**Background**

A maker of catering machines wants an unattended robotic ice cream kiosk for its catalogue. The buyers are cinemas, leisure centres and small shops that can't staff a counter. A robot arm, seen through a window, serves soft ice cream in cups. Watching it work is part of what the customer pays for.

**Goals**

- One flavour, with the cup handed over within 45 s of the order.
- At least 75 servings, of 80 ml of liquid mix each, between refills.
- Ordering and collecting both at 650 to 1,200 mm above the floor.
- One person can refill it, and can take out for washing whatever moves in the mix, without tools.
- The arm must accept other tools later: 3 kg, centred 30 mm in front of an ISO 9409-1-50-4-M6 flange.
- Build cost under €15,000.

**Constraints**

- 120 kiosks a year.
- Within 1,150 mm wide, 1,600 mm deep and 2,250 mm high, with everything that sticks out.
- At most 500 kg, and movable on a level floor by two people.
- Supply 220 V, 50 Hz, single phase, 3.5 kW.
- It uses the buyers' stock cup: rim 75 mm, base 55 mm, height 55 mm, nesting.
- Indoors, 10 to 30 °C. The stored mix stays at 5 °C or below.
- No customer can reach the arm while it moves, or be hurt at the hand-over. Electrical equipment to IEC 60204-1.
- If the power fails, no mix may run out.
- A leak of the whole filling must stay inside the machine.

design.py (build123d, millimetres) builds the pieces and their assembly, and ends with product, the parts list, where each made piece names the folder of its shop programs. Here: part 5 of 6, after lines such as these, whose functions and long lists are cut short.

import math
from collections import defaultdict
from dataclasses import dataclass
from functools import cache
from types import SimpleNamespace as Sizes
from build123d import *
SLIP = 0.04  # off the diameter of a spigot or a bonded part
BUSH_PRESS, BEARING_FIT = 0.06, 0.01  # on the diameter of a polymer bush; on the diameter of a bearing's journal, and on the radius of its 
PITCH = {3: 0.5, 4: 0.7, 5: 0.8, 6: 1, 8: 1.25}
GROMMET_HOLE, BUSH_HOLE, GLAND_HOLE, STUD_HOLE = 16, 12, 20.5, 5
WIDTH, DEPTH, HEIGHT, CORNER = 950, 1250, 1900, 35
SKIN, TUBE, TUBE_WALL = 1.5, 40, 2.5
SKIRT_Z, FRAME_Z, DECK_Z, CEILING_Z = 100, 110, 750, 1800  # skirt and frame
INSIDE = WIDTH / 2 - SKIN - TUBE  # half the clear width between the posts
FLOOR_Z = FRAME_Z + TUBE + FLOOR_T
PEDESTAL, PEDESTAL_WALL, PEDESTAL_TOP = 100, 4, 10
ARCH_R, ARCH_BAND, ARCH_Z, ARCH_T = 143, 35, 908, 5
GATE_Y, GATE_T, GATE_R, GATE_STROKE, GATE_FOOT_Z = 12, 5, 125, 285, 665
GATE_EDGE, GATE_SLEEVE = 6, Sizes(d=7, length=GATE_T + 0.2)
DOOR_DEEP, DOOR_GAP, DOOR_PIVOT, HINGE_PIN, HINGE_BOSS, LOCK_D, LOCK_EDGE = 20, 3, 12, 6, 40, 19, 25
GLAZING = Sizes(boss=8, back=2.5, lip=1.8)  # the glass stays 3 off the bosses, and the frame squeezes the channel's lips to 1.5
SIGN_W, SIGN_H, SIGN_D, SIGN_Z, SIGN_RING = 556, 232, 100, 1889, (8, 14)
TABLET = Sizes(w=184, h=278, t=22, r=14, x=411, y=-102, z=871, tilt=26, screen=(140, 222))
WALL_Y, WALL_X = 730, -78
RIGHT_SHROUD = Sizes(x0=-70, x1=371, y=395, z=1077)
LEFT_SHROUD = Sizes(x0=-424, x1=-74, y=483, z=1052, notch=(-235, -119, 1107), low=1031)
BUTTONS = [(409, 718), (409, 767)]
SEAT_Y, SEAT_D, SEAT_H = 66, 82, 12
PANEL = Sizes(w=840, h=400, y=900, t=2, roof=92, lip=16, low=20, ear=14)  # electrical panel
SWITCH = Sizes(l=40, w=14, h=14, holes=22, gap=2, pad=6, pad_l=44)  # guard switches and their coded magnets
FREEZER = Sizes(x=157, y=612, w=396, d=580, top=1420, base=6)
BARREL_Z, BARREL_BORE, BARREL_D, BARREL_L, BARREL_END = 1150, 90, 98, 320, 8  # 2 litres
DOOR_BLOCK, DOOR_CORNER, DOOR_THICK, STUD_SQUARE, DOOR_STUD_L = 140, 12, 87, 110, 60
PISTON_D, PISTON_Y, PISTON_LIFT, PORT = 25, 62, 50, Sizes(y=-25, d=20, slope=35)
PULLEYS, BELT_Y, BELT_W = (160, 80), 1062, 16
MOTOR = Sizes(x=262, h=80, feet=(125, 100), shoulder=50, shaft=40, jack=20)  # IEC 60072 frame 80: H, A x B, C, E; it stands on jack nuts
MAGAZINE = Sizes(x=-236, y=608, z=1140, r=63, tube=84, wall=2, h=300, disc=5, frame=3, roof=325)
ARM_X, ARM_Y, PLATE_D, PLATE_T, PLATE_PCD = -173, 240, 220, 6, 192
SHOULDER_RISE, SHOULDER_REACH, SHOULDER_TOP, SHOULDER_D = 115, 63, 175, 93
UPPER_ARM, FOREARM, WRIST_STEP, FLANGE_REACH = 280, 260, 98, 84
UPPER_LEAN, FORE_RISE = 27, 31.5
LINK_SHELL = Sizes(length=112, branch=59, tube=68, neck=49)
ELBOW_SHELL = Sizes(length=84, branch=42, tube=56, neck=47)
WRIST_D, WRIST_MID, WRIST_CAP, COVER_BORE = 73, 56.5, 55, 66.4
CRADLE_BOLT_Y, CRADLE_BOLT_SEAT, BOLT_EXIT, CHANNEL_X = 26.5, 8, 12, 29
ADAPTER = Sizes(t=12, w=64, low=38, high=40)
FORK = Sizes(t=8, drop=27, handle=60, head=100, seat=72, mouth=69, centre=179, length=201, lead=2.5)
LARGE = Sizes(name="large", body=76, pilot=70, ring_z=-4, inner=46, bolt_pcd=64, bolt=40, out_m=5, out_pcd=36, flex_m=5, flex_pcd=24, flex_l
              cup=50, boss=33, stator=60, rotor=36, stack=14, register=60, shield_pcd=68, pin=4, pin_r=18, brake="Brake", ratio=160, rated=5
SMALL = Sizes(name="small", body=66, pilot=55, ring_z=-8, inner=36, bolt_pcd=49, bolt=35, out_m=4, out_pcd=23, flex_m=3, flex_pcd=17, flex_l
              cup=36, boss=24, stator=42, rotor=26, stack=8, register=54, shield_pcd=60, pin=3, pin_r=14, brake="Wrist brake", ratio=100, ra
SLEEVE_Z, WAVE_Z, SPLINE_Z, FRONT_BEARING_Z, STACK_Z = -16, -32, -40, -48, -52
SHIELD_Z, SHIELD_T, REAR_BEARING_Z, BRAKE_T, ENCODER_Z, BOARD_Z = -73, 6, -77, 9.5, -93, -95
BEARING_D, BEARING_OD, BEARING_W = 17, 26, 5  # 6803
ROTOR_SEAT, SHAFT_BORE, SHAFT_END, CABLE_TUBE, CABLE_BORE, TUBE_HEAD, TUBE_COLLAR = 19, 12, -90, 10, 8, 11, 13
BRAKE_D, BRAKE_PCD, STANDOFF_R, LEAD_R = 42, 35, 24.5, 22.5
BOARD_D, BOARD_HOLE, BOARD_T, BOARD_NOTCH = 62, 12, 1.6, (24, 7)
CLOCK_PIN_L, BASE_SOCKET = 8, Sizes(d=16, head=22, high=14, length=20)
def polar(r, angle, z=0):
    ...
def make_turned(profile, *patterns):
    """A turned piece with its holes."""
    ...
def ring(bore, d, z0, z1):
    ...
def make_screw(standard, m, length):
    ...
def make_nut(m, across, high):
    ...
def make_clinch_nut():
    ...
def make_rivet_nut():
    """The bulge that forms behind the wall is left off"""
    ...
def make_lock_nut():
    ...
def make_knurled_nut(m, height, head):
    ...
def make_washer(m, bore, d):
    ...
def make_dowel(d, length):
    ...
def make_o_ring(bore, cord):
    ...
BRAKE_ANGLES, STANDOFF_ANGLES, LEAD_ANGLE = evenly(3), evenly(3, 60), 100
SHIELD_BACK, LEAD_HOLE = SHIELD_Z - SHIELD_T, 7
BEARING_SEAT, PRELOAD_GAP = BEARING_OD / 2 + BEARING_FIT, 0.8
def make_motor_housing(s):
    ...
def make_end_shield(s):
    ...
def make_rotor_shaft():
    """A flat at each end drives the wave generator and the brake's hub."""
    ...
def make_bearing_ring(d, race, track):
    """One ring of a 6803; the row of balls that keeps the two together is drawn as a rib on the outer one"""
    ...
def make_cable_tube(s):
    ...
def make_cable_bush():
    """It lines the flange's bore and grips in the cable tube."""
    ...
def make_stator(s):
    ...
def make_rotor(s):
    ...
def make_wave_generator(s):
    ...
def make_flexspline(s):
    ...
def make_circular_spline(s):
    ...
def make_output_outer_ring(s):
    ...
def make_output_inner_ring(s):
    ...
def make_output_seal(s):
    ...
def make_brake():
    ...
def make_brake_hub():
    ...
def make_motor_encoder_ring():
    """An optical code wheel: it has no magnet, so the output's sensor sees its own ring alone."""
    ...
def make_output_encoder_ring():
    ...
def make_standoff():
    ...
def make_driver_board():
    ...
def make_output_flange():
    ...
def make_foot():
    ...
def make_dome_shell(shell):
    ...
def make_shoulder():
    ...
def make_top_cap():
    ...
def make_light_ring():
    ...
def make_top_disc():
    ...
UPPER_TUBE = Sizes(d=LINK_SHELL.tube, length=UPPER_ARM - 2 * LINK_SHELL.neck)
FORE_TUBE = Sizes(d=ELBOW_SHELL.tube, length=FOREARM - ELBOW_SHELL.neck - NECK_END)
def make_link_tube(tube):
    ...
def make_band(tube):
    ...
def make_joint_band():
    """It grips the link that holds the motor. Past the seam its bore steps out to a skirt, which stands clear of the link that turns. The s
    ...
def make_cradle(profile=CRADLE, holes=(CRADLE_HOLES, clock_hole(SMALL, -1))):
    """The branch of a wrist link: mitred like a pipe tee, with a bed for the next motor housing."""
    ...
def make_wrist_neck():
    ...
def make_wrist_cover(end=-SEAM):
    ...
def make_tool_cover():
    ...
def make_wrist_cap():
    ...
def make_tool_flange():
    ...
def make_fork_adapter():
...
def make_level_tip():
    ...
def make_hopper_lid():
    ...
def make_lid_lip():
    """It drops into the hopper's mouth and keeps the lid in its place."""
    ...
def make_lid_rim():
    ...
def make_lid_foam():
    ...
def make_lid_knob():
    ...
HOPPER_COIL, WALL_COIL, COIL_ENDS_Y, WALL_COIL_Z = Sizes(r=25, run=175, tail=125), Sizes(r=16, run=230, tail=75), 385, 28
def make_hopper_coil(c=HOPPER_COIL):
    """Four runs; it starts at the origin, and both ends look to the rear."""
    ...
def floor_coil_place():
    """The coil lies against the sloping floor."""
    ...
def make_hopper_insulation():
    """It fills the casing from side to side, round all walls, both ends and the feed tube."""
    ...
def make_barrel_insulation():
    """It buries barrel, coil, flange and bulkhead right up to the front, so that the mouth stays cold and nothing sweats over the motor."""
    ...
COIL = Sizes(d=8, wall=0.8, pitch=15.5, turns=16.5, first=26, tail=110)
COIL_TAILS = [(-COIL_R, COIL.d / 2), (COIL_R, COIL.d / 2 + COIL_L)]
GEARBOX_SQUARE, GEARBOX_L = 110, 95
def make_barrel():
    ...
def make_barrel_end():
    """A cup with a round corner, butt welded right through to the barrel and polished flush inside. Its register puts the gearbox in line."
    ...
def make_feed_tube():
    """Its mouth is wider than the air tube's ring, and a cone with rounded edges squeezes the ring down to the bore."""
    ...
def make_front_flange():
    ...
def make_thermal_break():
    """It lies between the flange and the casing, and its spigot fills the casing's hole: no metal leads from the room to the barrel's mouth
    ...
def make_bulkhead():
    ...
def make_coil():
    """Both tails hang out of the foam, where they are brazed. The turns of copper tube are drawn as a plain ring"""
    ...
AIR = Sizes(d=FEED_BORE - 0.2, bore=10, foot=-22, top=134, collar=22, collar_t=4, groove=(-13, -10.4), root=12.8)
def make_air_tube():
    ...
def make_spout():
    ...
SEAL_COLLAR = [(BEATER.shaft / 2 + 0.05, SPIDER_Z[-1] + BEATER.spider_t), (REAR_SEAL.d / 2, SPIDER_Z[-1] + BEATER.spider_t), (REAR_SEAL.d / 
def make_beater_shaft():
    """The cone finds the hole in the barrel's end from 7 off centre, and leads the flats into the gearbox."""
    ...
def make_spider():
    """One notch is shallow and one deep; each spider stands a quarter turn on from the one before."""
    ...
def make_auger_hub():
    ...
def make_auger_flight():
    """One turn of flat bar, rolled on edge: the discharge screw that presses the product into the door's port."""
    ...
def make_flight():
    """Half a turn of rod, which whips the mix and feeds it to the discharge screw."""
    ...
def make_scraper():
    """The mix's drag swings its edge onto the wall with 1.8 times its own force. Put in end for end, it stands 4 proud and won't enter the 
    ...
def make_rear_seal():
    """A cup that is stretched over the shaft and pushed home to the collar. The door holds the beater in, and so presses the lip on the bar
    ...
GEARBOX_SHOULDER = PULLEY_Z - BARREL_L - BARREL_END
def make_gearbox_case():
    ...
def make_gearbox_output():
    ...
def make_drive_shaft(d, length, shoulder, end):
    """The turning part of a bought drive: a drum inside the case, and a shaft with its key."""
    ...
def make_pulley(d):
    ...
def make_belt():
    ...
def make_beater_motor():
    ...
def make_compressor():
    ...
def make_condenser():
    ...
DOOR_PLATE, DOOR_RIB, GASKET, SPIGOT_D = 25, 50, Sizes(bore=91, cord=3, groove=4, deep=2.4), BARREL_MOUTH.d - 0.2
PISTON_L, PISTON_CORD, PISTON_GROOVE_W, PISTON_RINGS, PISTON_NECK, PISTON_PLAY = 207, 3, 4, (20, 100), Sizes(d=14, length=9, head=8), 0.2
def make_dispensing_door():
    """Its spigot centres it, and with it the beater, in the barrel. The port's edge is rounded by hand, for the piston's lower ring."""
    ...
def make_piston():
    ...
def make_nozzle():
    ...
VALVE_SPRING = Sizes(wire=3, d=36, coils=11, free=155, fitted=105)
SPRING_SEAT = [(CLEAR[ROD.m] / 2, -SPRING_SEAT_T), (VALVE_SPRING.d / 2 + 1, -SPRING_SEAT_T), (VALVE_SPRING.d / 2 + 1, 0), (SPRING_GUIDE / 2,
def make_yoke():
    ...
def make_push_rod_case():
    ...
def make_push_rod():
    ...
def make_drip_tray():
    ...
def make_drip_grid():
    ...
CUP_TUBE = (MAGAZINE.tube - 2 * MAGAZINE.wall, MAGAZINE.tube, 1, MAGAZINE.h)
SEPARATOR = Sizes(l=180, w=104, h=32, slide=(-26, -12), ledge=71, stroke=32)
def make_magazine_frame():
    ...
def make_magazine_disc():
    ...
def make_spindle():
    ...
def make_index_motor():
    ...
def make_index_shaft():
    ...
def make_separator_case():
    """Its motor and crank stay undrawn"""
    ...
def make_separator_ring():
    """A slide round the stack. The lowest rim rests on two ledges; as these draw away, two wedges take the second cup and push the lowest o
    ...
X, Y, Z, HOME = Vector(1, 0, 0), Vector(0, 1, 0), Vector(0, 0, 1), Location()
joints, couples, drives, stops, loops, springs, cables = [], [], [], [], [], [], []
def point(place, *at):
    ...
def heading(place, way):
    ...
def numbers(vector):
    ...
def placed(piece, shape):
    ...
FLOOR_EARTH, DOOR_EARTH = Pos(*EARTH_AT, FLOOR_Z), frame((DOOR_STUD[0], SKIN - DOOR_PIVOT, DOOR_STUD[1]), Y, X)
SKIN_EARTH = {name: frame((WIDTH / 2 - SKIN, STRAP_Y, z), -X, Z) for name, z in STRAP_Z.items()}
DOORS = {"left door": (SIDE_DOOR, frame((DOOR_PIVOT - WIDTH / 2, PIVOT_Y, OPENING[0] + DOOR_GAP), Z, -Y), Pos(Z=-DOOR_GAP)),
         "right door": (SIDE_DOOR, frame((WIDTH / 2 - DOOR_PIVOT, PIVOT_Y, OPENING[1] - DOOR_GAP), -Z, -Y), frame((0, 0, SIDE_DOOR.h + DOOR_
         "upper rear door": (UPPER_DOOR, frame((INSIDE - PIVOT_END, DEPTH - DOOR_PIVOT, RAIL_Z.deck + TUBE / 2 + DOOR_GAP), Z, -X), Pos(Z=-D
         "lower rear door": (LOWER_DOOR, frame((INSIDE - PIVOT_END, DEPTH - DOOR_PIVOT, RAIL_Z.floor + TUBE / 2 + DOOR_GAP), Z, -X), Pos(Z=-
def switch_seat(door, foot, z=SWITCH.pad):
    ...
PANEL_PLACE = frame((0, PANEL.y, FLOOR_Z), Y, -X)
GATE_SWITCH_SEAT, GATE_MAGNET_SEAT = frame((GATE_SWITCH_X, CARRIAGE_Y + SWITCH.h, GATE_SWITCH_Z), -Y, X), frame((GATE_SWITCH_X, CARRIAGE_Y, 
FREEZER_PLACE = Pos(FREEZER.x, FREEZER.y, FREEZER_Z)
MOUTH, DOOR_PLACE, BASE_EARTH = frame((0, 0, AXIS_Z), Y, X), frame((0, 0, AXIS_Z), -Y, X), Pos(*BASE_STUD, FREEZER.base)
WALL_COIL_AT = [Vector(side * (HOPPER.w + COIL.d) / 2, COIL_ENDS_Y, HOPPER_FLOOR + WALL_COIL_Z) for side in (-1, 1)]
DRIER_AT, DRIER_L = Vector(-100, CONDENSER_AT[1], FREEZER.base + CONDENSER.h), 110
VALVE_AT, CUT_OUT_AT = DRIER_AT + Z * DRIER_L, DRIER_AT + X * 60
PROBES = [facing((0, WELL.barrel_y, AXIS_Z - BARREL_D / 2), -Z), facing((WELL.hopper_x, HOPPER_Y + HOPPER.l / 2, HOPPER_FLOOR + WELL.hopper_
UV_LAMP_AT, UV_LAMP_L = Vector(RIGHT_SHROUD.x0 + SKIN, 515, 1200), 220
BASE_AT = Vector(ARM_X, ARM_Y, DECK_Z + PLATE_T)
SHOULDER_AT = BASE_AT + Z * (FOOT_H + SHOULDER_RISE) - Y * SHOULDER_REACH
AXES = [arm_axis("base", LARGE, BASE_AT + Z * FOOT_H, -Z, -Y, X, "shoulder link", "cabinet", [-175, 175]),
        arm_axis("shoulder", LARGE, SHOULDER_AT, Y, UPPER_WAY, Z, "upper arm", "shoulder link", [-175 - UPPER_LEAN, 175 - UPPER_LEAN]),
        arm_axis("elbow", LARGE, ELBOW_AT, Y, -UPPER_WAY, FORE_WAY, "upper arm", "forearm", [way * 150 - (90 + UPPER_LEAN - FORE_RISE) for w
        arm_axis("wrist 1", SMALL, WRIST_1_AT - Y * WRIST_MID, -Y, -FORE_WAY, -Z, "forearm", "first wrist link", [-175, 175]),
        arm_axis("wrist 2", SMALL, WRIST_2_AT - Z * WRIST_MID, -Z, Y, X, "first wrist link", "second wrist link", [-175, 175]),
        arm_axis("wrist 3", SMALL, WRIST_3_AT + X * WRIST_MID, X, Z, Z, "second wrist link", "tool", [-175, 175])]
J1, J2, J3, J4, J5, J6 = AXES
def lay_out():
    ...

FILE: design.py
# Mains, 220 V 16 A: gland, terminal block, main switch with 30 mA leakage breaker, branch breakers. 10 A feeds the freezer controller, which switches compressor (1100 W),
#   condenser fan and the hopper's refrigerant valve; it reads two probes, the mix level, the pressure switch and the beater's current, and its fault output stops
#   the sale when the mix is low or over 5 C. 6 A feeds the beater motor (750 W) through the beater contactor and the controller's relay. The coil of the barrel's
#   refrigerant valve hangs on that same feed, behind both, so the barrel is never cooled while the beater stands. 6 A feeds the arm supply, 2 A the control supply.
#   The cord's earth core ends on the terminal block. From there earth goes to the panel, to a stud in the floor and, in the freezer's three-core feed, to a stud
#   in the freezer; straps bond the rear doors.
# 48 V 12.5 A: arm supply, 10 A breaker, two contactors in series, precharge module, brake chopper, arm controller, socket in the arm's foot. The contactors close
#   only at start-up and after a reset, onto 6.8 ohms: 7 A charge the bus's 2900 uF, and the resistor is bridged after 0.2 s, ten time constants. The chopper stays
#   on the arm's side, and burns what braking returns. The controller plans within 10 A on the bus (the arm averages 200 W); a motor's peak is a phase current at low speed.
#   The harness is six laced ETFE wires of 1.3: two of 0.6 mm2 for each pole, and the CAN pair. Its crimped contacts pass the hollow joints and then click into
#   their housings; a loop in the upper arm lets shoulder and elbow be plugged outside their shells. Each driver board feeds its own motor (12 A peak in a large
#   joint, 5 A in a small one) and brake, and reads both encoders; the base board lights the status lamp, and the last board, whose jumper ends the bus with
#   120 ohms, reads the teach button and gives the tool socket 48 V, ground and the CAN pair.
# 24 V 6.5 A: control supply to safety controller, the arm controller's logic, router, tablet, fans and relay module. Outputs of the safety controller feed the
#   gate driver, which the arm controller commands, the valve driver, and the relays for separator, index motor and ultraviolet lamp. Further relays switch the lamps.
#   A relay starts the valve driver: it lifts the push rod with 0.8 A, and from the top switch on holds it on its stop with 0.6 A, 225 N against the spring's 180.
#   The module's inputs read cup sensor, seat sensor, service switch, deck buttons, the freezer's fault output and the switches of index motor and separator.
# Stop circuit, 24 V, two channels to the safety controller, which watches the contactors' mirror contacts:
#   stop button or a service door: the arm ramps down, and after 0.3 s both its contactors open and the brakes close; beater contactor, barrel valve and actuators
#     drop at once, and the spring shuts the draw valve. The freezer controller is told so by a lead of its own, and cools the hopper alone. Only the key switch resets it.
#   gate switch: while the gate isn't shut the arm is in a protective stop (IEC 60204-1, category 2). The 48 V stay on, so the drives keep their logic and their count,
#     and the arm controller watches both encoders of each joint for standstill. The gate's driver is fed only while its two standstill outputs are on; if they drop
#     with the gate open, both contactors open at once and the brakes close.
#   safety edge: the gate stops and goes down again. Head switch: no beater without the dispensing door.
#   key at teach: with a door open, the arm runs at 250 mm/s, or is led by its teach button, while the enabling switch is held.
# A cable of several cores is drawn as one, and ends at the unit's face
HARNESS, BEND = 4, 3.05  # a bend's radius, in diameters
PAIR = [(-1, "red plastic"), (1, "black plastic")]


def cable(d, *corners, finish="black rubber"):
    """Straight runs between corners, which are points or (body, point)."""
    body, at = zip(*[(c[0], Vector(c[1])) if isinstance(c, tuple) and isinstance(c[0], str) else ("cabinet", Vector(c)) for c in corners])
    keep = [k for k in range(len(at)) if k == 0 or (at[k] - at[k - 1]).length > 1e-6]
    body, at = [body[k] for k in keep], [at[k] for k in keep]
    ways = [(b - a).normalized() for a, b in zip(at, at[1:])]
    through = [(body[0], at[0], ways[0])]
    for k in range(1, len(at) - 1):
        leg = BEND * d * math.tan(math.radians(ways[k - 1].get_angle(ways[k])) / 2)
        through += [(body[k], at[k] - ways[k - 1] * leg, ways[k - 1]), (body[k], at[k] + ways[k] * leg, ways[k])]
    through.append((body[-1], at[-1], ways[-1]))
    through = [t for k, t in enumerate(through) if k == 0 or (t[1] - through[k - 1][1]).length > 0.3]
    cables.append({"d": d, "finish": finish, "through": [[b, numbers(p), numbers(w)] for b, p, w in through]})


PLUG_Z, SOCKET_R, HOLLOW_SOCKET, CHANNEL_MID = BOARD_Z - BOARD_T - 4, 17, 240, CHANNEL_X + 2.1


def lay_arm_cables():
    inside = lambda j, *points: [(j.housing, point(j.at, p)) for p in points]
    hollow = lambda j: [*inside(j, polar(SOCKET_R, HOLLOW_SOCKET, PLUG_Z), (0, 0, PLUG_Z), (0, 0, -80)), (j.output, point(j.at, 0, 0, -12))]
    link_branch = lambda j: inside(j, (SOCKET_R, 0, PLUG_Z), (32, 0, PLUG_Z), (46, 0, -68))
    service_loop = inside(J2, (190, 0, -74), (190, 14, -51), (90, 14, -51), (90, -13, -51), (170, -13, -51), (205, 0, -68))
    channel = lambda j, z=-WRIST_MID: inside(j, (SOCKET_R, 0, PLUG_Z), (CHANNEL_MID, 0, PLUG_Z), (CHANNEL_MID, 0, z))
    out = FLOOR_Z + 120
    cable(HARNESS, *hollow(J1), BASE_AT + Z * BASE_SOCKET.length)
    cable(7, BASE_AT - Z * BASE_SOCKET.high, (ARM_X, ARM_Y, out), (ARM_X, 500, out), (120, 800, 610), (120, 1045, 610), (230, 1045, 480), face("Arm controller", 40, 37))
    cable(HARNESS, *inside(J1, (SOCKET_R, 0, PLUG_Z), (28, 0, PLUG_Z), (42, 0, -SHOULDER_RISE)), *hollow(J2)[::-1])
    cable(HARNESS, *link_branch(J2), *service_loop, *link_branch(J3)[::-1])
    cable(HARNESS, *hollow(J3), (J3.output, point(J3.at, 0, 0, ELBOW_SHELL.branch)), *channel(J4)[::-1])
    cable(HARNESS, *hollow(J4), *channel(J5)[::-1])
    cable(HARNESS, *hollow(J5), *channel(J6)[::-1])
    for j in AXES:
        winding, back = j.s.stator / 2 - 3, STACK_Z - j.s.stack - 3
        into_socket = [(LEAD_R, SHIELD_BACK - 2), (30.3, BOARD_Z + 8.4), (30.3, BOARD_Z + 1), (24.5, BOARD_Z + 1)]  # its mouth looks outward
        for k, colour in enumerate(("red", "yellow", "blue"), -1):
            bend = [(winding, back), (winding, back - 2), (LEAD_R, SHIELD_Z + 2.5)] if winding < LEAD_R else [(LEAD_R, back)]
            cable(1.6, *inside(j, *[polar(r, LEAD_ANGLE, z) + polar(1.7 * k, LEAD_ANGLE + 90) for r, z in bend + into_socket]), finish=colour + " plastic")
        for k, colour in PAIR:
            cable(1.2, *inside(j, polar(19, 148 + 2 * k, SHIELD_BACK - BRAKE_T), polar(19, 148 + 2 * k, BOARD_Z)), finish=colour)
    for k, colour in PAIR:
        cable(1.2, *inside(J1, *[polar(r, 135 + 2 * k, z) for r, z in ((27, BOARD_Z - BOARD_T), (27, -125), (33, -160), (33, -SHOULDER_TOP - 4))]), finish=colour)
        x, y = CHANNEL_MID - 0.4, 5 + 0.7 * k
        cable(1.2, *inside(J6, polar(24, 135 - 2 * k, PLUG_Z), (0, y + 7, PLUG_Z), (SOCKET_R, y, PLUG_Z), (x, y, PLUG_Z), (x, y, 3.5 + k), polar(21, 35, 3.5 + k), polar(25, 50, 3.5 + k)), finish=colour)
    round_hub = [polar(22, a, 3.5) for a in (-40, -80, -120, -160, -200)]
    cable(2.5, *inside(J6, polar(SOCKET_R, HOLLOW_SOCKET, PLUG_Z), (SOCKET_R, -4.5, PLUG_Z), (x, -4.5, PLUG_Z), (x, -4.5, 3.5), *round_hub, polar(25, 135, 3.5)))


def face(name, x=0, y=0):
    """A terminal on the face of a unit on the electrical panel."""
    if name in UNITS:
        (u, v), (_, _, t) = UNITS[name]
    else:
        u, v, t = DIN_AT[0] + DIN_PARTS[name][0], DIN_AT[1], 72 if abs(y) < 22 else 50
    return point(PANEL_PLACE, u + x, v + y, t)


LOOM_Y = PANEL.y + 105


def loom(p, y=LOOM_Y):
    return Vector(p.X, y, p.Z)


def lug(seat, on=0):
    return point(seat * Pos(0, on, LOCK_WASHER_T), LUG_END)

def lay_cables():
    gap_x, under = FREEZER.x - FREEZER.w / 2 - 7, 660
    link = lambda d, a, b, **more: cable(d, a, loom(a), loom(b), b, **more)
    guard = lambda k, y: face("Safety controller", -18 + 6 * k, y)
    inlet = face("Terminal block", 0, -30)
    cable(9, (MAINS_AT[0], DEPTH + 150, 4.5), (*MAINS_AT, 4.5), (*MAINS_AT, 300), (inlet.X, MAINS_AT[1] + 20, 330), loom(inlet, MAINS_AT[1] + 20), inlet)
    link(5, face("Terminal block", -15, -30), face("Leakage breaker", 0, -30))
    link(5, face("Leakage breaker", 0, 30), face("Branch breakers", 0, 30))
    link(5, face("Branch breakers", -27, -30), face("Beater contactor", 0, -30))
    link(5, face("Branch breakers", -9, -30), face("Arm supply", 90, -30))
    link(5, face("Branch breakers", 5, -30), face("Control supply", 65, -30))
    link(5, face("Branch breakers", 18, -30), face("Terminal block", -15, 30))
    bus = [("Arm supply", 90, 30), ("Arm breaker", 0, -30), ("Arm breaker", 0, 30), ("Contactor", 0, 30), ("Contactor", 0, -30), ("Second contactor", 0, -30),
           ("Second contactor", 0, 30), ("Precharge module", 20, 10), ("Precharge module", -20, 10), ("Brake chopper", 35, 10), ("Brake chopper", -35, 10), ("Arm controller", 100, 70)]
    for a, b in zip(bus[::2], bus[1::2]):
        link(5, face(*a), face(*b), finish="red plastic")
    link(3, face("Control supply", 0, 35), face("Relay module", 0, -35))
    link(3, face("Control supply", 65, 10), guard(0, -30))
    link(3, face("Control supply", -55, 35), face("Arm controller", 70, -70))
    for k, (name, x, y) in enumerate((("Arm controller", 100, 20), ("Relay module", 55, -35), ("Gate driver", -25, 0), ("Contactor", 10, 12), ("Second contactor", 10, 0), ("Beater contactor", 10, -12)), 1):
        link(3, guard(k, -30 if k < 4 else y), face(name, x, y))
    link(4, guard(2, 0), face("Arm controller", 100, 45), finish="yellow plastic")
    link(3, guard(3, -12), face("Valve driver", -20, -12))
    link(3, face("Relay module", 17, 35), face("Valve driver", -20, 12))
    link(3, face("Control supply", 65, -10), face("Router", -30, -25))
    link(3, face("Arm controller", 100, -40), face("Gate driver", 0, 18))
    link(4, face("Router", 0, 28), face("Relay module", 30, -35), finish="blue plastic")
    link(4, face("Router", 25, 28), face("Arm controller", 100, -70), finish="blue plastic")
    earth = face("Terminal block", 15, -30)
    cable(3, earth, loom(earth), (lug(FLOOR_EARTH).X, LOOM_Y, 380), loom(lug(FLOOR_EARTH)), lug(FLOOR_EARTH), finish="green plastic")
    for name, fixed in SKIN_EARTH.items():
        leaf = DOORS[name][1] * DOOR_EARTH
        cable(3, lug(fixed), lug(fixed, 25), (INSIDE - 25, STRAP_Y + 45, STRAP_Z[name] - 110), (name, lug(leaf, 25) - Y * 4), (name, lug(leaf)), finish="green plastic")
    for k, (x, y) in enumerate(FANS):
        start = face("Control supply", -30 - 20 * k, -35)
        cable(2.5, start, loom(start), (x, LOOM_Y, FLOOR_Z + 12), (x, y - 60, FLOOR_Z + 12))
    start = face("Gate driver", 28, 0)
    cable(4, start, loom(start), (-80, LOOM_Y, 590), (-80, 54, 590), (-80, 54, STAGE_LOW - 40), (-21, 54, STAGE_LOW - 40))
    plug_y = TABLET.h / 2 - 10
    for d, start, u, z, inside in ((4, face("Router", 25, -25), -1.5, 620, [(0, -11)]), (2.5, face("Control supply", 65, 22), 2, 614, [(0, -15.5), (plug_y, -15.5), (plug_y, -TABLET_GLASS)])):
        rise = [(TABLET.x + u, *p) for p in ((200, z), (6, z), (6, 780), (20, 820), (20, TABLET_CABLE[1]), (-25, TABLET_CABLE[1]))]
        cable(d, start, loom(start, LOOM_Y + 25), (-100, LOOM_Y + 25, z), *rise, *[point(TABLET_PLACE, u, *p) for p in [(0, -50)] + inside])

    def from_relay(k, d, *corners):
        start = face("Relay module", -60 + 11 * k, 35)
        cable(d, start, loom(start), (start.X, LOOM_Y, 590), *corners)

    def riser(k, z):
        """Up through the sealed entry in the deck."""
        return (ENTRY.x, ENTRY_Y[k], under), (ENTRY.x, ENTRY_Y[k], z)

    def forward(k, z):
        """On between freezer and baffle."""
        return *riser(k, z), (gap_x, BAFFLE.y + 30, z)

    from_relay(0, 2.5, (0, 300, under), (0, 160, DECK_Z - 16), (0, SEAT_SENSOR_Y, DECK_Z - 16), (0, SEAT_SENSOR_Y, DECK_Z - 8))
    for k, (x, y) in enumerate(BUTTONS, 1):
        from_relay(k, 3, (x, y, under), (x, y, DECK_Z - 34))
    behind = lambda z: (MAGAZINE.x, 850, z)
    from_relay(3, 3, *riser(0, GROMMET_Z), behind(GROMMET_Z), (MAGAZINE.x, WALL_Y - 13, GROMMET_Z), (MAGAZINE.x - 22, WALL_Y - 13, GROMMET_Z - 25), (MAGAZINE.x - 22, WALL_Y - 13, SENSOR_Z), (MAGAZINE.x - 6.5, WALL_Y - 13, SENSOR_Z))
    from_relay(4, 3, *riser(1, WALL_SOCKET[0]), behind(WALL_SOCKET[0]), (MAGAZINE.x, WALL_Y + 18, WALL_SOCKET[0]))
    (_, low), (aside, high) = WALL_GROMMETS[1:]
    from_relay(5, 3, *riser(2, low), behind(low), (MAGAZINE.x, WALL_Y - 30, low), (MAGAZINE.x + 75, 620, low + 8), (MAGAZINE.x + 75, MAGAZINE.y - MAGAZINE.r + SEPARATOR.w / 2, low + 8))
    from_relay(6, 3, *riser(3, high), (aside - 35, 850, high), (aside - 35, 800, high), (aside, 770, high), (aside, WALL_Y - 15, high), (MAGAZINE.x + 120, WALL_Y - 30, high), (MAGAZINE.x + 44, MAGAZINE.y + 44, high), (MAGAZINE.x + 11.6, MAGAZINE.y + 11.6, high))
    start = face("Valve driver", 20, 0)
    cable(4, start, loom(start, LOOM_Y + 35), (start.X, LOOM_Y + 35, 600), *forward(4, FREEZER.top), (gap_x, FREEZER.y - PISTON_Y, FREEZER.top), (FREEZER.x - 20, FREEZER.y - PISTON_Y, FREEZER.top))
    lamp = UV_LAMP_AT + Vector(13, 0, UV_LAMP_L / 2)
    from_relay(8, 3, *forward(5, lamp.Z + 30), lamp + Z * 30, lamp)
    (x0, y0), (x1, y1) = CEILING_CABLES
    loft = lambda k, x: (*riser(k, 1600), (x0 + x, y0, 1700), (x0 + x, y0, SIGN_CABLE[1]))
    from_relay(9, 3, *loft(6, -2), (SIGN_CABLE[0], -18, SIGN_CABLE[1]), (SIGN_CABLE[0], -18, SIGN_Z), (SIGN_CABLE[0], -10, SIGN_Z + 3))
    cable(3, (200, -6, SIGN_Z + 10), (200, -6, SIGN_Z + 50))
    from_relay(10, 3, *loft(7, 2), (x1, y1, SIGN_CABLE[1]), (x1, y1, CEILING_Z - 8), (300, y1, CEILING_Z - 8))
    # the stop circuit
    def from_guard(k, *corners, d=3, **more):
        cable(d, guard(k, 30), loom(guard(k, 30)), (guard(k, 30).X, LOOM_Y, 590), *corners, **more)

    stop, key, grip = (40 - WIDTH / 2, *STOP_BUTTON), (40 - WIDTH / 2, *MODE_SWITCH), Vector(SKIN + 18 - WIDTH / 2, ENABLING_SWITCH[0], ENABLING_SWITCH[1] - 65)
    for k, end in enumerate((stop, key)):
        from_guard(k, *riser(8 + k, end[2]), (-380, *end[1:]), end)
    from_guard(2, *riser(10, grip.Z - 100), grip - Z * 100, grip)
    head = point(FREEZER_PLACE * DOOR_PLACE, HEAD_SWITCH[0] - SWITCH.l / 2, HEAD_SWITCH[1], SWITCH.h / 2)
    from_guard(3, *forward(11, head.Z), (gap_x, head.Y, head.Z), head)
    shut, edge = point(GATE_SWITCH_SEAT, SWITCH.l / 2, 0, SWITCH.h / 2), Vector(GATE_R - GATE_EDGE / 2, GATE_Y + GATE_T + 0.9, ARCH_Z)
    from_guard(4, (130, 120, 640), (130, shut.Y, 640), (130, shut.Y, shut.Z), shut)
    for k, colour in PAIR:
        x, rising, low, end = 190 - k, edge.X + k, 500 + k, edge + Vector(k, 0, 2)
        from_guard(5 + k / 6, (x, 120, 640), (x, edge.Y, 680), (x, edge.Y, low), ("gate", (rising, edge.Y, low)), ("gate", (rising, edge.Y, DECK_Z - 12)), ("gate", end), d=1.6, finish=colour)
    switch = {name: point(at * switch_seat(door, foot), 0, SWITCH.w / 2 * heading(foot, Y).Y, SWITCH.h / 2) for name, (door, at, foot) in DOORS.items()}
    upper, lower, left, right = (switch[name + " door"] for name in ("upper rear", "lower rear", "left", "right"))
    from_guard(6, *riser(13, upper.Z + 25), (upper.X + 8, 1130, upper.Z + 25), (upper.X + 8, 1170, upper.Z), upper + X * 8)
    cable(3, upper - X * 8, (upper.X - 8, ENTRY_Y[12], upper.Z), *riser(12, upper.Z + 25)[::-1], (lower.X + 8, 1180, 300), (lower.X + 8, 1180, lower.Z), lower + X * 8)
    (lx, ly), (rx, ry) = SWITCH_CABLES
    down = lambda p, x, y: (p + Y * (y - p.Y), (x, y, p.Z), (x, y, under))
    cable(3, lower - X * 8, (lower.X - 8, 1180, lower.Z), (lower.X - 8, 1180, 600), *down(left, lx, ly - 1.6)[::-1])
    cable(3, *down(left, lx, ly + 1.6), (lx + 20, 420, under + 20), (rx - 20, 420, under + 20), *down(right, rx, ry + 1.6)[::-1])
    back = guard(0, 12)
    cable(3, *down(right, rx, ry - 1.6), (back.X, LOOM_Y + 8, 590), loom(back, LOOM_Y + 8), back)


def lay_freezer_cables():
    at = lambda *p: point(FREEZER_PLACE, *p)
    inside = lambda d, *corners, **more: cable(d, *[at(p) for p in corners], **more)
    box_x, box_z = SKIN + FREEZER_BOX[2] - FREEZER.w / 2, FREEZER_BOX_AT[1] - FREEZER_BOX[1] / 2
    feeds = [(8, face("Terminal block", 0, 30), 42), (6, face("Relay module", 62, 35), 47), (6, face("Safety controller", -12, -12), 53), (8, face("Beater contactor", 0, 30), 60)]
    for (d, start, behind), (x, y) in zip(feeds, BASE_CABLES):
        cable(d, start, loom(start, LOOM_Y + behind), at(x, y, -70), at(x, y, FREEZER_BOX_AT[1]), at(box_x, y, FREEZER_BOX_AT[1]))
    drop = lambda y, z: ((box_x - 20, y, box_z), (box_x - 20, y, z))
    terminals, (pump_x, pump_y) = MOTOR_AT + Vector(0, -20, MOTOR.h + 100), COMPRESSOR_AT
    pump = lambda z: ((pump_x, pump_y + 110, z), (pump_x, pump_y + 68, z))
    inside(6, *drop(402, 245), (-60, terminals.Y, 245), (terminals.X, terminals.Y, 245), terminals)
    inside(6, *drop(390, 130), *pump(130))
    inside(4, *drop(508, FREEZER.base + CONDENSER.h / 2), (-CONDENSER.fan / 2 - 5, 508, FREEZER.base + CONDENSER.h / 2))
    for z in (12, 38):  # one lead to each of the valve's coils
        inside(4, (box_x, 515, VALVE_AT.Z + z), (box_x + 18, 515, VALVE_AT.Z + z), (box_x + 18, VALVE_AT.Y, VALVE_AT.Z + z), VALVE_AT + Vector(-18, 0, z))
    inside(3, (box_x, 505, 505), (CUT_OUT_AT.X, 505, 505), CUT_OUT_AT + Z * 79, CUT_OUT_AT + Z * 50)
    earthed = FREEZER_PLACE * BASE_EARTH
    cable(3, *[at(p) for p in drop(432, 40)], lug(earthed, 62) + Z * 30, lug(earthed, 20), lug(earthed), finish="green plastic")
    barrel, hopper = ([point(probe, 0, 0, z) for z in (WELL.probe, WELL.length + 20)] for probe in PROBES)
    inside(2.5, *barrel, (box_x - 30, WELL.barrel_y, barrel[1].Z), (box_x - 30, 380, barrel[1].Z), (box_x - 30, 380, box_z))
    inside(2.5, *hopper, (box_x, hopper[1].Y, hopper[1].Z + 15))
    level_z = HOPPER_FLOOR - LEVEL.deep / 2
    inside(2.5, (LEVEL.x, LEVEL.y + LEVEL.boss / 2, level_z), (LEVEL.x, 376, level_z), (LEVEL.x - 20, 400, box_z + 10), (box_x, 400, box_z + 10))
    weep = BARREL_L + BARREL_END + 6  # what passes the rear seal drains to the tray
    inside(SPOUT.d, (0, weep, AXIS_Z - GEARBOX_SQUARE / 2 - 11), (0, weep, 130), (0, 90, 100), (SPOUT.x, 60, SPOUT.z), (SPOUT.x, SPOUT.out, SPOUT.z), finish="white plastic")
    # Refrigerant: compressor, condenser, drier, valve; one of its outlets feeds the barrel through a capillary, the other the hopper's three coils in turn.
    pipe = lambda d, *corners: inside(d, *corners, finish="copper")
    stub = lambda p, out=30: (p, p + Y * out)
    inlet, outlet = (Vector(x, COIL.first + y, AXIS_Z - COIL.tail) for x, y in COIL_TAILS)
    (left, right), up, spout = WALL_COIL_AT, Z * 6 * WALL_COIL.r, VALVE_AT + Z * 50
    pipe(6, *pump(80)[::-1], (-165, 350, 60), (-165, CONDENSER_AT[1] - CONDENSER.d / 2, 60))
    pipe(3, spout + X * 8, spout + Vector(8, 0, 20), (-92, 374, spout.Z + 20), (-92, 374, inlet.Z - 20), inlet - Z * 20, inlet)
    pipe(3, spout - X * 8, Vector(spout.X - 8, spout.Y, (left + up).Z), *stub(left + up)[::-1])
    floor = floor_coil_place().position
    pipe(6, *stub(left), *stub(floor)[::-1])
    pipe(6, *stub(floor + X * 6 * HOPPER_COIL.r), *stub(right)[::-1])
    pipe(6, *stub(right + up), (155, 415, 600), (155, 400, 290), (-20, 300, 210), *pump(165))
    pipe(6, outlet, outlet - Z * 25, (pump_x + 40, outlet.Y, outlet.Z - 25), *pump(195))


S235, DC01, STAINLESS, ALUMINIUM, ACETAL = "mild steel S235", "steel DC01", "stainless steel 304", "aluminium 6061-T6", "acetal (POM)"
WHITE, BLUE, ARM_WHITE = "#dfe0e2 paint", "#47689f paint", "#d4d9d4 paint"


def made(name, material, finish, **more):
    return {"folder": name.lower().replace(" ", "_"), "material": material, "finish": finish, **more}


def thread(male, d, z0, z1, pitch=None):
    return {"male": male, "d": d, "pitch": pitch or PITCH[d], "from": [0, 0, z0], "to": [0, 0, z1]}


def arm_to(seconds, at, yaw, **others):
    wrist = Vector(at) - polar(FLANGE_REACH + ADAPTER.t + FORK.centre, yaw) - Vector(ARM_X, ARM_Y)
    side, up = SHOULDER_REACH - ELBOW_SHELL.branch + WRIST_STEP, wrist.Z + FORK.drop + WRIST_STEP - SHOULDER_AT.Z
    out = math.sqrt(wrist.X ** 2 + wrist.Y ** 2 - side ** 2)
    span, rise = math.hypot(out, up), math.degrees(math.atan2(up, out))
    corner = lambda near, far: math.degrees(math.acos((near ** 2 + span ** 2 - far ** 2) / (2 * near * span)))
    base = math.degrees(math.atan2(wrist.Y, wrist.X) + math.atan2(side, out))
    shoulder, level = rise + corner(UPPER_ARM, FOREARM) - 90 - UPPER_LEAN, FORE_RISE - rise + corner(FOREARM, UPPER_ARM)
    angles = {"base": base, "shoulder": shoulder, "elbow": shoulder + level, "wrist 1": level, "wrist 2": base - yaw}
    return {"move": {**{name: round(angle, 1) for name, angle in angles.items()}, **others}, "seconds": seconds}


DROP, NOZZLE_AT, PICK_UP = Vector(MAGAZINE.x, MAGAZINE.y - MAGAZINE.r, LEFT_SHROUD.z - 6), Vector(FREEZER.x, FREEZER.y - PISTON_Y, 990), Vector(0, SEAT_Y, 793)
SWIRL = [arm_to(0.2, NOZZLE_AT + polar(7, 120 * k, -7 * k), 53, beater=360 + 240 * k) for k in range(1, 7)]
SERVING = [arm_to(0.6, (125, 425, 945), 70, magazine=90), arm_to(0.4, DROP - Z * 90, 133), arm_to(0.2, DROP, 133),
           {"move": {"cup separator": SEPARATOR.stroke}, "seconds": 0.3}, arm_to(0.2, DROP - Z * 90, 133, **{"cup separator": 0}),
           arm_to(0.4, (-10, 520, 880), 95), arm_to(0.4, NOZZLE_AT - Z * 40, 53), arm_to(0.4, NOZZLE_AT, 53, beater=360, **{"draw valve": PISTON_LIFT}), *SWIRL,
           arm_to(0.4, NOZZLE_AT - Z * 55, 53, beater=2160, **{"draw valve": 0}), arm_to(1.1, PICK_UP + Z * 37, -90), arm_to(0.2, PICK_UP, -90),
           arm_to(0.2, PICK_UP + Y * 36, -90), arm_to(0.2, PICK_UP + Vector(0, 49, 37), -90), arm_to(0.4, (210, 145, 910), -35),
           {"move": {**{j.name: 0 for j in AXES}, "wrist 3": 30}, "seconds": 0.5}, {"move": {"wrist 3": 0}, "seconds": 0.2}, {"move": {"gate": GATE_STROKE}, "seconds": 0.6},
           {"light": True, "seconds": 0.4}, {"move": {"gate": 0}, "seconds": 0.5}]

if __name__ == "__main__":
    lay_out()
    assembly = Compound(children=[
        *placed("Post", make_tube(POST_L)),  # Post
        *placed("Front post", make_tube(POST_L, FRONT_POST_HOLES)),  # Front post
        *placed("Front side rail", make_tube(FRONT_BAY)),  # Front side rail
        *placed("Rear side rail", make_tube(REAR_BAY)),  # Rear side rail
        *placed("Cross rail", make_tube(CROSS_L)),  # Cross rail
        *placed("Door rail", make_tube(FRONT_BAY, PIVOT_HOLE)),  # Door rail
        *placed("Hinge rail", make_tube(CROSS_L, PIVOT_HOLE)),  # Hinge rail
        *placed("Freezer rail", make_tube(CROSS_L, *FREEZER_RAIL_HOLES)),  # Freezer rail
        *placed("Gate post", make_tube(GATE_POST_L, *GATE_POST_HOLES)),  # Gate post
        *placed("Panel post", make_tube(PANEL_POST.length, PANEL_POST_HOLES)),  # Panel post
        *placed("Pedestal", make_tube(PEDESTAL_L, PEDESTAL_HOLE, side=PEDESTAL, wall=PEDESTAL_WALL)),  # Pedestal
        *placed("Pedestal top", make_pedestal_top()),  # Pedestal top
        *placed("Castor plate", make_castor_plate()),  # Castor plate
        *placed("Door stop", make_door_stop()),  # Door stop
        *placed("Switch pad", make_switch_pad()),  # Switch pad
        *placed("Floor", make_floor()),  # Floor
        *placed("Front skin", make_front_skin()),  # Front skin
        *placed("Left skin", make_side_skin(LEFT_SKIN_HOLES)),  # Left skin
        *placed("Right skin", make_side_skin([(STRAP_Y, z, STUD_HOLE) for z in STRAP_Z.values()])),  # Right skin
        *placed("Roof", make_roof()),  # Roof
        *placed("Rear header", make_rear_header()),  # Rear header
        *placed("Ceiling", make_ceiling()),  # Ceiling
        *placed("Back wall", make_wall(WALL)),  # Back wall
        *placed("Baffle", make_wall(BAFFLE)),  # Baffle
        *placed("Kick strip", make_kick_strip()),  # Kick strip
        *placed("Left shroud", make_shroud(LEFT_SHROUD)),  # Left shroud
        *placed("Right shroud", make_shroud(RIGHT_SHROUD)),  # Right shroud
        *placed("Shroud tab", make_shroud_tab()),  # Shroud tab
        *placed("Side door", make_door(SIDE_DOOR)),  # Side door
        *placed("Upper rear door", make_door(UPPER_DOOR)),  # Upper rear door
        *placed("Lower rear door", make_door(LOWER_DOOR)),  # Lower rear door
        *placed("Pane frame", make_pane_frame()),  # Pane frame
        *placed("Door stay", make_door_stay()),  # Door stay
        *placed("Stay lug", make_stay_lug()),  # Stay lug
        *placed("Stay block", make_stay_block()),  # Stay block
        *placed("Bracket cheek", make_bracket_cheek()),  # Bracket cheek
        *placed("Bracket plate", make_bracket_plate()),  # Bracket plate
        *placed("Bracket backing", make_bracket_backing()),  # Bracket backing
        *placed("Bracket foot", make_bracket_foot()),  # Bracket foot
        *placed("Electrical panel", make_panel()),  # Electrical panel
        *placed("Deck", make_deck()),  # Deck
        *placed("Deck trim", make_trim()),  # Deck trim
        *placed("Drain pipe", make_drain_pipe()),  # Drain pipe
        *placed("Freezer drain", make_drain_pipe(FREEZER_DRAIN_PATH)),  # Freezer drain
        *placed("Catch pan", make_catch_pan()),  # Catch pan
        *placed("Pan end", make_pan_end()),  # Pan end
        *placed("Pan front", make_pan_front()),  # Pan front
        *placed("Cup seat", make_cup_seat()),  # Cup seat
        *placed("Freezer base", make_freezer_base()),  # Freezer base
        *placed("Freezer sill", make_freezer_sill()),  # Freezer sill
        *placed("Freezer front", make_freezer_front()),  # Freezer front
        *placed("Freezer side", make_freezer_side()),  # Freezer side
        *placed("Freezer rear", make_freezer_rear()),  # Freezer rear
        *placed("Service cover", make_service_cover()),  # Service cover
        *placed("Exhaust duct", make_exhaust_duct()),  # Exhaust duct
        *placed("Duct seal", make_duct_seal()),  # Duct seal
        *placed("Freezer top", make_freezer_top()),  # Freezer top
        *placed("Hopper", make_hopper()),  # Hopper
        *placed("Barrel", make_barrel()),  # Barrel
        *placed("Barrel end", make_barrel_end()),  # Barrel end
        *placed("Front flange", make_front_flange()),  # Front flange
        *placed("Bulkhead", make_bulkhead()),  # Bulkhead
        *placed("Feed tube", make_feed_tube()),  # Feed tube
        *placed("Probe well", make_turned(ring(WELL.bore, WELL.d, 0, WELL.length))),  # Probe well
        *placed("Air tube", make_air_tube()),  # Air tube
        *placed("Drain spout", make_spout()),  # Drain spout
        *placed("Beater shaft", make_beater_shaft()),  # Beater shaft
        *placed("Beater spider", make_spider()),  # Beater spider
        *placed("Beater flight", make_flight()),  # Beater flight
        *placed("Auger hub", make_auger_hub()),  # Auger hub
        *placed("Seal collar", make_turned(SEAL_COLLAR)),  # Seal collar
        *placed("Auger flight", make_auger_flight()),  # Auger flight
        *placed("Valve yoke", make_yoke()),  # Valve yoke
        *placed("Spring seat", make_turned(SPRING_SEAT)),  # Spring seat
        *placed("Valve spring", make_turned(ring(VALVE_SPRING.d - 2 * VALVE_SPRING.wire, VALVE_SPRING.d, 0, VALVE_SPRING.fitted))),  # Valve spring
        *placed("Drip grid", make_drip_grid()),  # Drip grid
        *placed("Magazine frame", make_magazine_frame()),  # Magazine frame
        *placed("Arm plate", make_arm_plate()),  # Arm plate
        *placed("Hatch frame", make_hatch_frame()),  # Hatch frame
        *placed("Hatch cover", make_hatch_cover()),  # Hatch cover
        *placed("Gate", make_gate()),  # Gate
        *placed("Guide spacer", make_gate_guide(GUIDE.spacer, GUIDE.gap)),  # Guide spacer
        *placed("Guide keeper", make_gate_guide(GUIDE.inner, GUIDE.t)),  # Guide keeper
        *placed("Sign face", make_sign_face()),  # Sign face
        *placed("Sign ring", make_sign_ring()),  # Sign ring
        *placed("Hopper lid", make_hopper_lid()),  # Hopper lid
        *placed("Lid lip", make_lid_lip()),  # Lid lip
        *placed("Lid rim", make_lid_rim()),  # Lid rim
        *placed("Lid foam", make_lid_foam()),  # Lid foam
        *placed("Magazine disc", make_magazine_disc()),  # Magazine disc
        *placed("Cup tube", make_turned(ring(*CUP_TUBE))),  # Cup tube
        *placed("Light ring", make_light_ring()),  # Light ring
        *placed("Top disc", make_top_disc()),  # Top disc
        *placed("Arch", make_arch()),  # Arch
        *placed("Sign rim", make_sign_rim()),  # Sign rim
        *placed("Sign back", make_sign_back()),  # Sign back
        *placed("Scraper", make_scraper()),  # Scraper
        *placed("Thermal break", make_thermal_break()),  # Thermal break
        *placed("Dispensing door", make_dispensing_door()),  # Dispensing door
        *placed("Draw piston", make_piston()),  # Draw piston
        *placed("Star nozzle", make_nozzle()),  # Star nozzle
        *placed("Drip tray", make_drip_tray()),  # Drip tray
        *placed("Evaporator coil", make_coil()),  # Evaporator coil
        *placed("Hopper coil", make_hopper_coil()),  # Hopper coil
        *placed("Wall coil", make_hopper_coil(WALL_COIL)),  # Wall coil
        *placed("Gate block", make_gate_block()),  # Gate block
        *placed("Tablet housing", make_tablet_housing()),  # Tablet housing
        *placed("Large pulley", make_pulley(PULLEYS[0])),  # Large pulley
        *placed("Small pulley", make_pulley(PULLEYS[1])),  # Small pulley
        *placed("Magazine spindle", make_spindle()),  # Magazine spindle
        *placed("Output flange", make_output_flange()),  # Output flange
        *placed("Tool flange", make_tool_flange()),  # Tool flange
        *placed("Fork adapter", make_fork_adapter()),  # Fork adapter
        *placed("Foot", make_foot()),  # Foot
        *placed("Top cap", make_top_cap()),  # Top cap
        *placed("Upper arm tube", make_link_tube(UPPER_TUBE)),  # Upper arm tube
        *placed("Forearm tube", make_link_tube(FORE_TUBE)),  # Forearm tube
        *placed("Wrist neck", make_wrist_neck()),  # Wrist neck
        *placed("Wrist cradle", make_cradle()),  # Wrist cradle
        *placed("Cup fork", make_fork()),  # Cup fork
        *placed("Shoulder housing", make_shoulder()),  # Shoulder housing
        *placed("Link housing", make_dome_shell(LINK_SHELL)),  # Link housing
        *placed("Elbow housing", make_dome_shell(ELBOW_SHELL)),  # Elbow housing
        *placed("Wrist cover", make_wrist_cover()),  # Wrist cover
        *placed("Tool cover", make_tool_cover()),  # Tool cover
        *placed("Wrist cap", make_wrist_cap()),  # Wrist cap

        *placed("Joint band", make_joint_band()),  # Joint band
        *placed("Upper arm band", make_band(UPPER_TUBE)),  # Upper arm band
        *placed("Forearm band", make_band(FORE_TUBE)),  # Forearm band
        *placed("Rotor shaft", make_rotor_shaft()),  # Rotor shaft
        *placed("Driver board", make_driver_board()),  # Driver board
        *placed("Large motor housing", make_motor_housing(LARGE)),  # Large motor housing
        *placed("Large end shield", make_end_shield(LARGE)),  # Large end shield
        *placed("Large cable tube", make_cable_tube(LARGE)),  # Large cable tube
        *placed("Large stator", make_stator(LARGE)),  # Large stator
        *placed("Large rotor", make_rotor(LARGE)),  # Large rotor
        *placed("Large circular spline", make_circular_spline(LARGE)),  # Large circular spline
        *placed("Large flexspline", make_flexspline(LARGE)),  # Large flexspline
        *placed("Large wave generator", make_wave_generator(LARGE)),  # Large wave generator
        *placed("Large output bearing outer", make_output_outer_ring(LARGE)),  # Large output bearing outer
        *placed("Large output bearing inner", make_output_inner_ring(LARGE)),  # Large output bearing inner
        *placed("Large output seal", make_output_seal(LARGE)),  # Large output seal
        *placed("Small motor housing", make_motor_housing(SMALL)),  # Small motor housing
        *placed("Small end shield", make_end_shield(SMALL)),  # Small end shield
        *placed("Small cable tube", make_cable_tube(SMALL)),  # Small cable tube
        *placed("Small stator", make_stator(SMALL)),  # Small stator
        *placed("Small rotor", make_rotor(SMALL)),  # Small rotor
        *placed("Small circular spline", make_circular_spline(SMALL)),  # Small circular spline
        *placed("Small flexspline", make_flexspline(SMALL)),  # Small flexspline
        *placed("Small wave generator", make_wave_generator(SMALL)),  # Small wave generator
        *placed("Small output bearing outer", make_output_outer_ring(SMALL)),  # Small output bearing outer
        *placed("Small output bearing inner", make_output_inner_ring(SMALL)),  # Small output bearing inner
        *placed("Small output seal", make_output_seal(SMALL)),  # Small output seal
        *placed("Rotor bearing inner", make_bearing_ring(BEARING_D, 19.9, (18.9, 1.3))),  # Rotor bearing inner
        *placed("Rotor bearing outer", make_bearing_ring(BEARING_OD, 20.4, (19, 1.2))),  # Rotor bearing outer
        *placed("Wave washer", make_turned(ring(21, BEARING_OD - 0.3, 0, PRELOAD_GAP))),  # Wave washer
        *placed("Brake", make_brake()),  # Brake
        *placed("Brake hub", make_brake_hub()),  # Brake hub
        *placed("Wrist brake", make_brake()),  # Wrist brake
        *placed("Wrist brake hub", make_brake_hub()),  # Wrist brake hub
        *placed("Motor encoder ring", make_motor_encoder_ring()),  # Motor encoder ring
        *placed("Output encoder ring", make_output_encoder_ring()),  # Output encoder ring
        *placed("Tube bush", make_turned(ring(CABLE_TUBE, SHAFT_BORE + BUSH_PRESS, 0, 6))),  # Tube bush
        *placed("Cable bush", make_cable_bush()),  # Cable bush
        *placed("Lead sleeve", make_turned(ring(5.6, LEAD_HOLE + 0.2, 0, SHIELD_T + 2))),  # Lead sleeve
        *placed("Standoff", make_standoff()),  # Standoff
        *placed("Status lamp", make_turned(ring(58, 71, 0, 2))),  # Status lamp
        *placed("Teach button", make_panel_fitting(10.1, 13, 1.5, 11)),  # Teach button
        *placed("Tool socket", make_panel_fitting(8.1, 11, 6, 11)),  # Tool socket
        *placed("Base socket", make_panel_fitting(*vars(BASE_SOCKET).values())),  # Base socket
        *placed("Panel nut M16", make_nut(BASE_SOCKET.d, 20, 4)),  # Panel nut M16
        *placed("Castor", make_castor()),  # Castor
        *placed("Front pane", make_front_pane()),  # Front pane
        *placed("Side pane", make_side_pane()),  # Side pane
        *placed("Glazing channel", make_glazing_channel()),  # Glazing channel
        *placed("Hinge boss", make_hinge_boss()),  # Hinge boss
        *placed("Hinge pin", make_hinge_pin()),  # Hinge pin
        *placed("Stay pin", make_stay_pin()),  # Stay pin
        *placed("Pane boss", make_turned(ring(4, 7, 0, GLAZING.boss))),  # Pane boss
        *placed("Thrust washer", make_turned(ring(HINGE_PIN + 0.4, 16, 0, DOOR_GAP))),  # Thrust washer
        *placed("Lock barrel", make_panel_fitting(LOCK_D, 23, 3, LOCK_L - 0.1, 12)),  # Lock barrel
        *placed("Lock cam", make_lock_cam()),  # Lock cam
        *placed("Panel nut M19", make_nut(LOCK_D, 22, 4)),  # Panel nut M19
        *placed("Door switch", make_switch(SWITCH_HOLES)),  # Door switch
        *placed("Door magnet", make_switch(MAGNET_HOLES)),  # Door magnet
        *placed("Deck button", make_panel_fitting(LOCK_D, 23, 2, 34)),  # Deck button
        *placed("Stop button", make_stop_button()),  # Stop button
        *placed("Mode switch", make_panel_fitting(22, 29, 12, 40)),  # Mode switch
        *placed("Enabling switch", make_block(130, 44, 36, r=12)),  # Enabling switch
        *placed("Panel nut M22", make_nut(22, 28, 5)),  # Panel nut M22
        *placed("Cable gland", make_panel_fitting(20, 26, 22, 12, 11)),  # Cable gland
        *placed("Panel nut M20", make_nut(20, 26, 5)),  # Panel nut M20
        *placed("Gate stage", make_gate_stage()),  # Gate stage
        *placed("Gate carriage", make_gate_carriage()),  # Gate carriage
        *placed("Gate switch", make_switch(SWITCH_HOLES)),  # Gate switch
        *placed("Safety edge", make_safety_edge()),  # Safety edge
        *placed("Gate sleeve", make_turned(ring(4.3, GATE_SLEEVE.d, 0, GATE_SLEEVE.length))),  # Gate sleeve
        *placed("Sign lamp", make_block(420, 20, 8)),  # Sign lamp
        *placed("Ceiling lamp", make_block(600, 20, 10)),  # Ceiling lamp
        *placed("UV lamp", make_block(UV_LAMP_L, 26, 26)),  # UV lamp
        *placed("Tablet bezel", make_tablet_bezel()),  # Tablet bezel
        *placed("Tablet display", make_tablet_display()),  # Tablet display
        *placed("Arm controller", make_unit("Arm controller")),  # Arm controller
        *placed("Arm supply", make_unit("Arm supply")),  # Arm supply
        *placed("Control supply", make_unit("Control supply")),  # Control supply
        *placed("Relay module", make_unit("Relay module")),  # Relay module
        *placed("Gate driver", make_unit("Gate driver")),  # Gate driver
        *placed("Valve driver", make_unit("Valve driver")),  # Valve driver
        *placed("Router", make_unit("Router")),  # Router
        *placed("Brake chopper", make_unit("Brake chopper")),  # Brake chopper
        *placed("Precharge module", make_unit("Precharge module")),  # Precharge module
        *placed("DIN rail", make_din_rail()),  # DIN rail
        *placed("Leakage breaker", make_din_part("Leakage breaker")),  # Leakage breaker
        *placed("Branch breakers", make_din_part("Branch breakers")),  # Branch breakers
        *placed("Contactor", make_din_part("Contactor")),  # Contactor
        *placed("Second contactor", make_din_part("Second contactor")),  # Second contactor
        *placed("Beater contactor", make_din_part("Beater contactor")),  # Beater contactor
        *placed("Safety controller", make_din_part("Safety controller")),  # Safety controller
        *placed("Arm breaker", make_din_part("Arm breaker")),  # Arm breaker
        *placed("Terminal block", make_din_part("Terminal block")),  # Terminal block
        *placed("Earth stud", make_turned([(0, 0), (2.5, 0), (2.5, 16, 0.6), (0, 16)])),  # Earth stud
        *placed("Lock washer", make_turned(ring(5.3, 10, 0, LOCK_WASHER_T))),  # Lock washer
        *placed("Earth lug", make_earth_lug()),  # Earth lug
        *placed("Nut M5", make_nut(5, 8, 4.7)),  # Nut M5
        *placed("Cabinet fan", make_fan()),  # Cabinet fan
        *placed("Cup sensor", make_block(13, 34, 22, SENSOR_THREADS)),  # Cup sensor
        *placed("Seat sensor", make_dowel(8 - SLIP, 14)),  # Seat sensor
        *placed("Grommet", make_grommet()),  # Grommet
        *placed("Cable entry", make_cable_entry()),  # Cable entry
        *placed("Gate wiper", make_gate_wiper()),  # Gate wiper
        *placed("Well seal", make_well_seal()),  # Well seal
        *placed("Push-in bush", make_panel_fitting(BUSH_HOLE + 0.3, 16, 1.5, 6, 9)),  # Push-in bush
        *placed("Service switch", make_wall_socket()),  # Service switch
        *placed("Barrel insulation", make_barrel_insulation()),  # Barrel insulation
        *placed("Hopper insulation", make_hopper_insulation()),  # Hopper insulation
        *placed("Temperature probe", make_dowel(WELL.bore - 0.1, WELL.probe)),  # Temperature probe
        *placed("Level probe", make_level_probe()),  # Level probe
        *placed("Level probe tip", make_level_tip()),  # Level probe tip
        *placed("Pressure switch", make_turned([(0, 0), (4, 0), (4, 20), (14, 20), (14, 50, 2), (0, 50)])),  # Pressure switch
        *placed("Head switch", make_switch(SWITCH_HOLES)),  # Head switch
        *placed("Head magnet", make_dowel(MAGNET_D, MAGNET_T)),  # Head magnet
        *placed("Refrigerant valve", make_block(36, 30, 50)),  # Refrigerant valve
        *placed("Lid knob", make_lid_knob()),  # Lid knob
        *placed("Rear seal", make_rear_seal()),  # Rear seal
        *placed("Gearbox case", make_gearbox_case()),  # Gearbox case
        *placed("Gearbox output", make_gearbox_output()),  # Gearbox output
        *placed("Gearbox input", make_drive_shaft(39.9, GEARBOX_SHOULDER - 50.5, GEARBOX_SHOULDER, GEARBOX_SHOULDER + PULLEY_W + PULLEY_HUB)),  # Gearbox input
        *placed("Beater motor", make_beater_motor()),  # Beater motor
        *placed("Beater motor shaft", make_drive_shaft(39.9, 201.9, 0, MOTOR.shaft)),  # Beater motor shaft
        *placed("Belt", make_belt()),  # Belt
        *placed("Compressor", make_compressor()),  # Compressor
        *placed("Condenser", make_condenser()),  # Condenser
        *placed("Filter drier", make_turned([(0, 0), (10, 0, 6), (10, DRIER_L, 6), (0, DRIER_L)])),  # Filter drier
        *placed("Freezer controller", make_block(*FREEZER_BOX, unit_threads(*FREEZER_BOX[:2]))),  # Freezer controller
        *placed("Push rod case", make_push_rod_case()),  # Push rod case
        *placed("Push rod", make_push_rod()),  # Push rod
        *placed("Door gasket", make_o_ring(GASKET.bore, GASKET.cord)),  # Door gasket
        *placed("Piston ring", make_o_ring(PISTON_D - 5, PISTON_CORD)),  # Piston ring
        *placed("Top cap ring", make_o_ring(78, 2)),  # Top cap ring
        *placed("Air tube ring", make_o_ring(AIR.root, 2)),  # Air tube ring
        *placed("Door stud", make_turned([(0, -DOOR_STUD_L), (4, -DOOR_STUD_L, 0.8), (4, 0, 0.8), (0, 0)])),  # Door stud
        *placed("Door nut", make_knurled_nut(8, 18.4, 8)),  # Door nut
        *placed("Stainless screw", make_screw("ISO4762", 4, 12)),  # Stainless screw
        *placed("Index motor", make_index_motor()),  # Index motor
        *placed("Index shaft", make_index_shaft()),  # Index shaft
        *placed("Separator case", make_separator_case()),  # Separator case
        *placed("Separator ring", make_separator_ring()),  # Separator ring
        *placed("Spindle bush", make_turned([(4, -4), (5 + BUSH_PRESS / 2, -4), (5 + BUSH_PRESS / 2, 0), (7.5, 0), (7.5, 1), (4, 1)])),  # Spindle bush
        *placed("Clinch nut", make_clinch_nut()),  # Clinch nut
        *placed("Rivet nut", make_rivet_nut()),  # Rivet nut
        *placed("Hatch magnet", make_turned([(0, 0), (MAGNET_D / 2, 0, 0.2), (MAGNET_D / 2, MAGNET_T, 0.2), (0, MAGNET_T)])),  # Hatch magnet
        *placed("Lock nut M8", make_lock_nut()),  # Lock nut M8
        *placed("Nut M8", make_nut(8, 13, NUT_M8_T)),  # Nut M8
        *placed("Jack stud", make_turned([(0, -JACK_STUD_L), (4, -JACK_STUD_L, 0.8), (4, 0, 0.8), (0, 0)])),  # Jack stud
        *placed("Washer M4", make_washer(4, 4.3, 9)),  # Washer M4
        *placed("Washer M6", make_washer(6, 6.4, 12)),  # Washer M6
        *placed("Dowel 5x12", make_dowel(5, 12)),  # Dowel 5x12
        *placed("Dowel 6x14", make_dowel(6, 14)),  # Dowel 6x14
        *placed("Dowel 4x8", make_dowel(LARGE.pin, CLOCK_PIN_L)),  # Dowel 4x8
        *placed("Dowel 3x8", make_dowel(SMALL.pin, CLOCK_PIN_L)),  # Dowel 3x8
        *placed("Set screw M6x8", make_turned([(0, -8), (3.0, -8, 0.6), (3.0, 0), (0, 0)])),  # Set screw M6x8
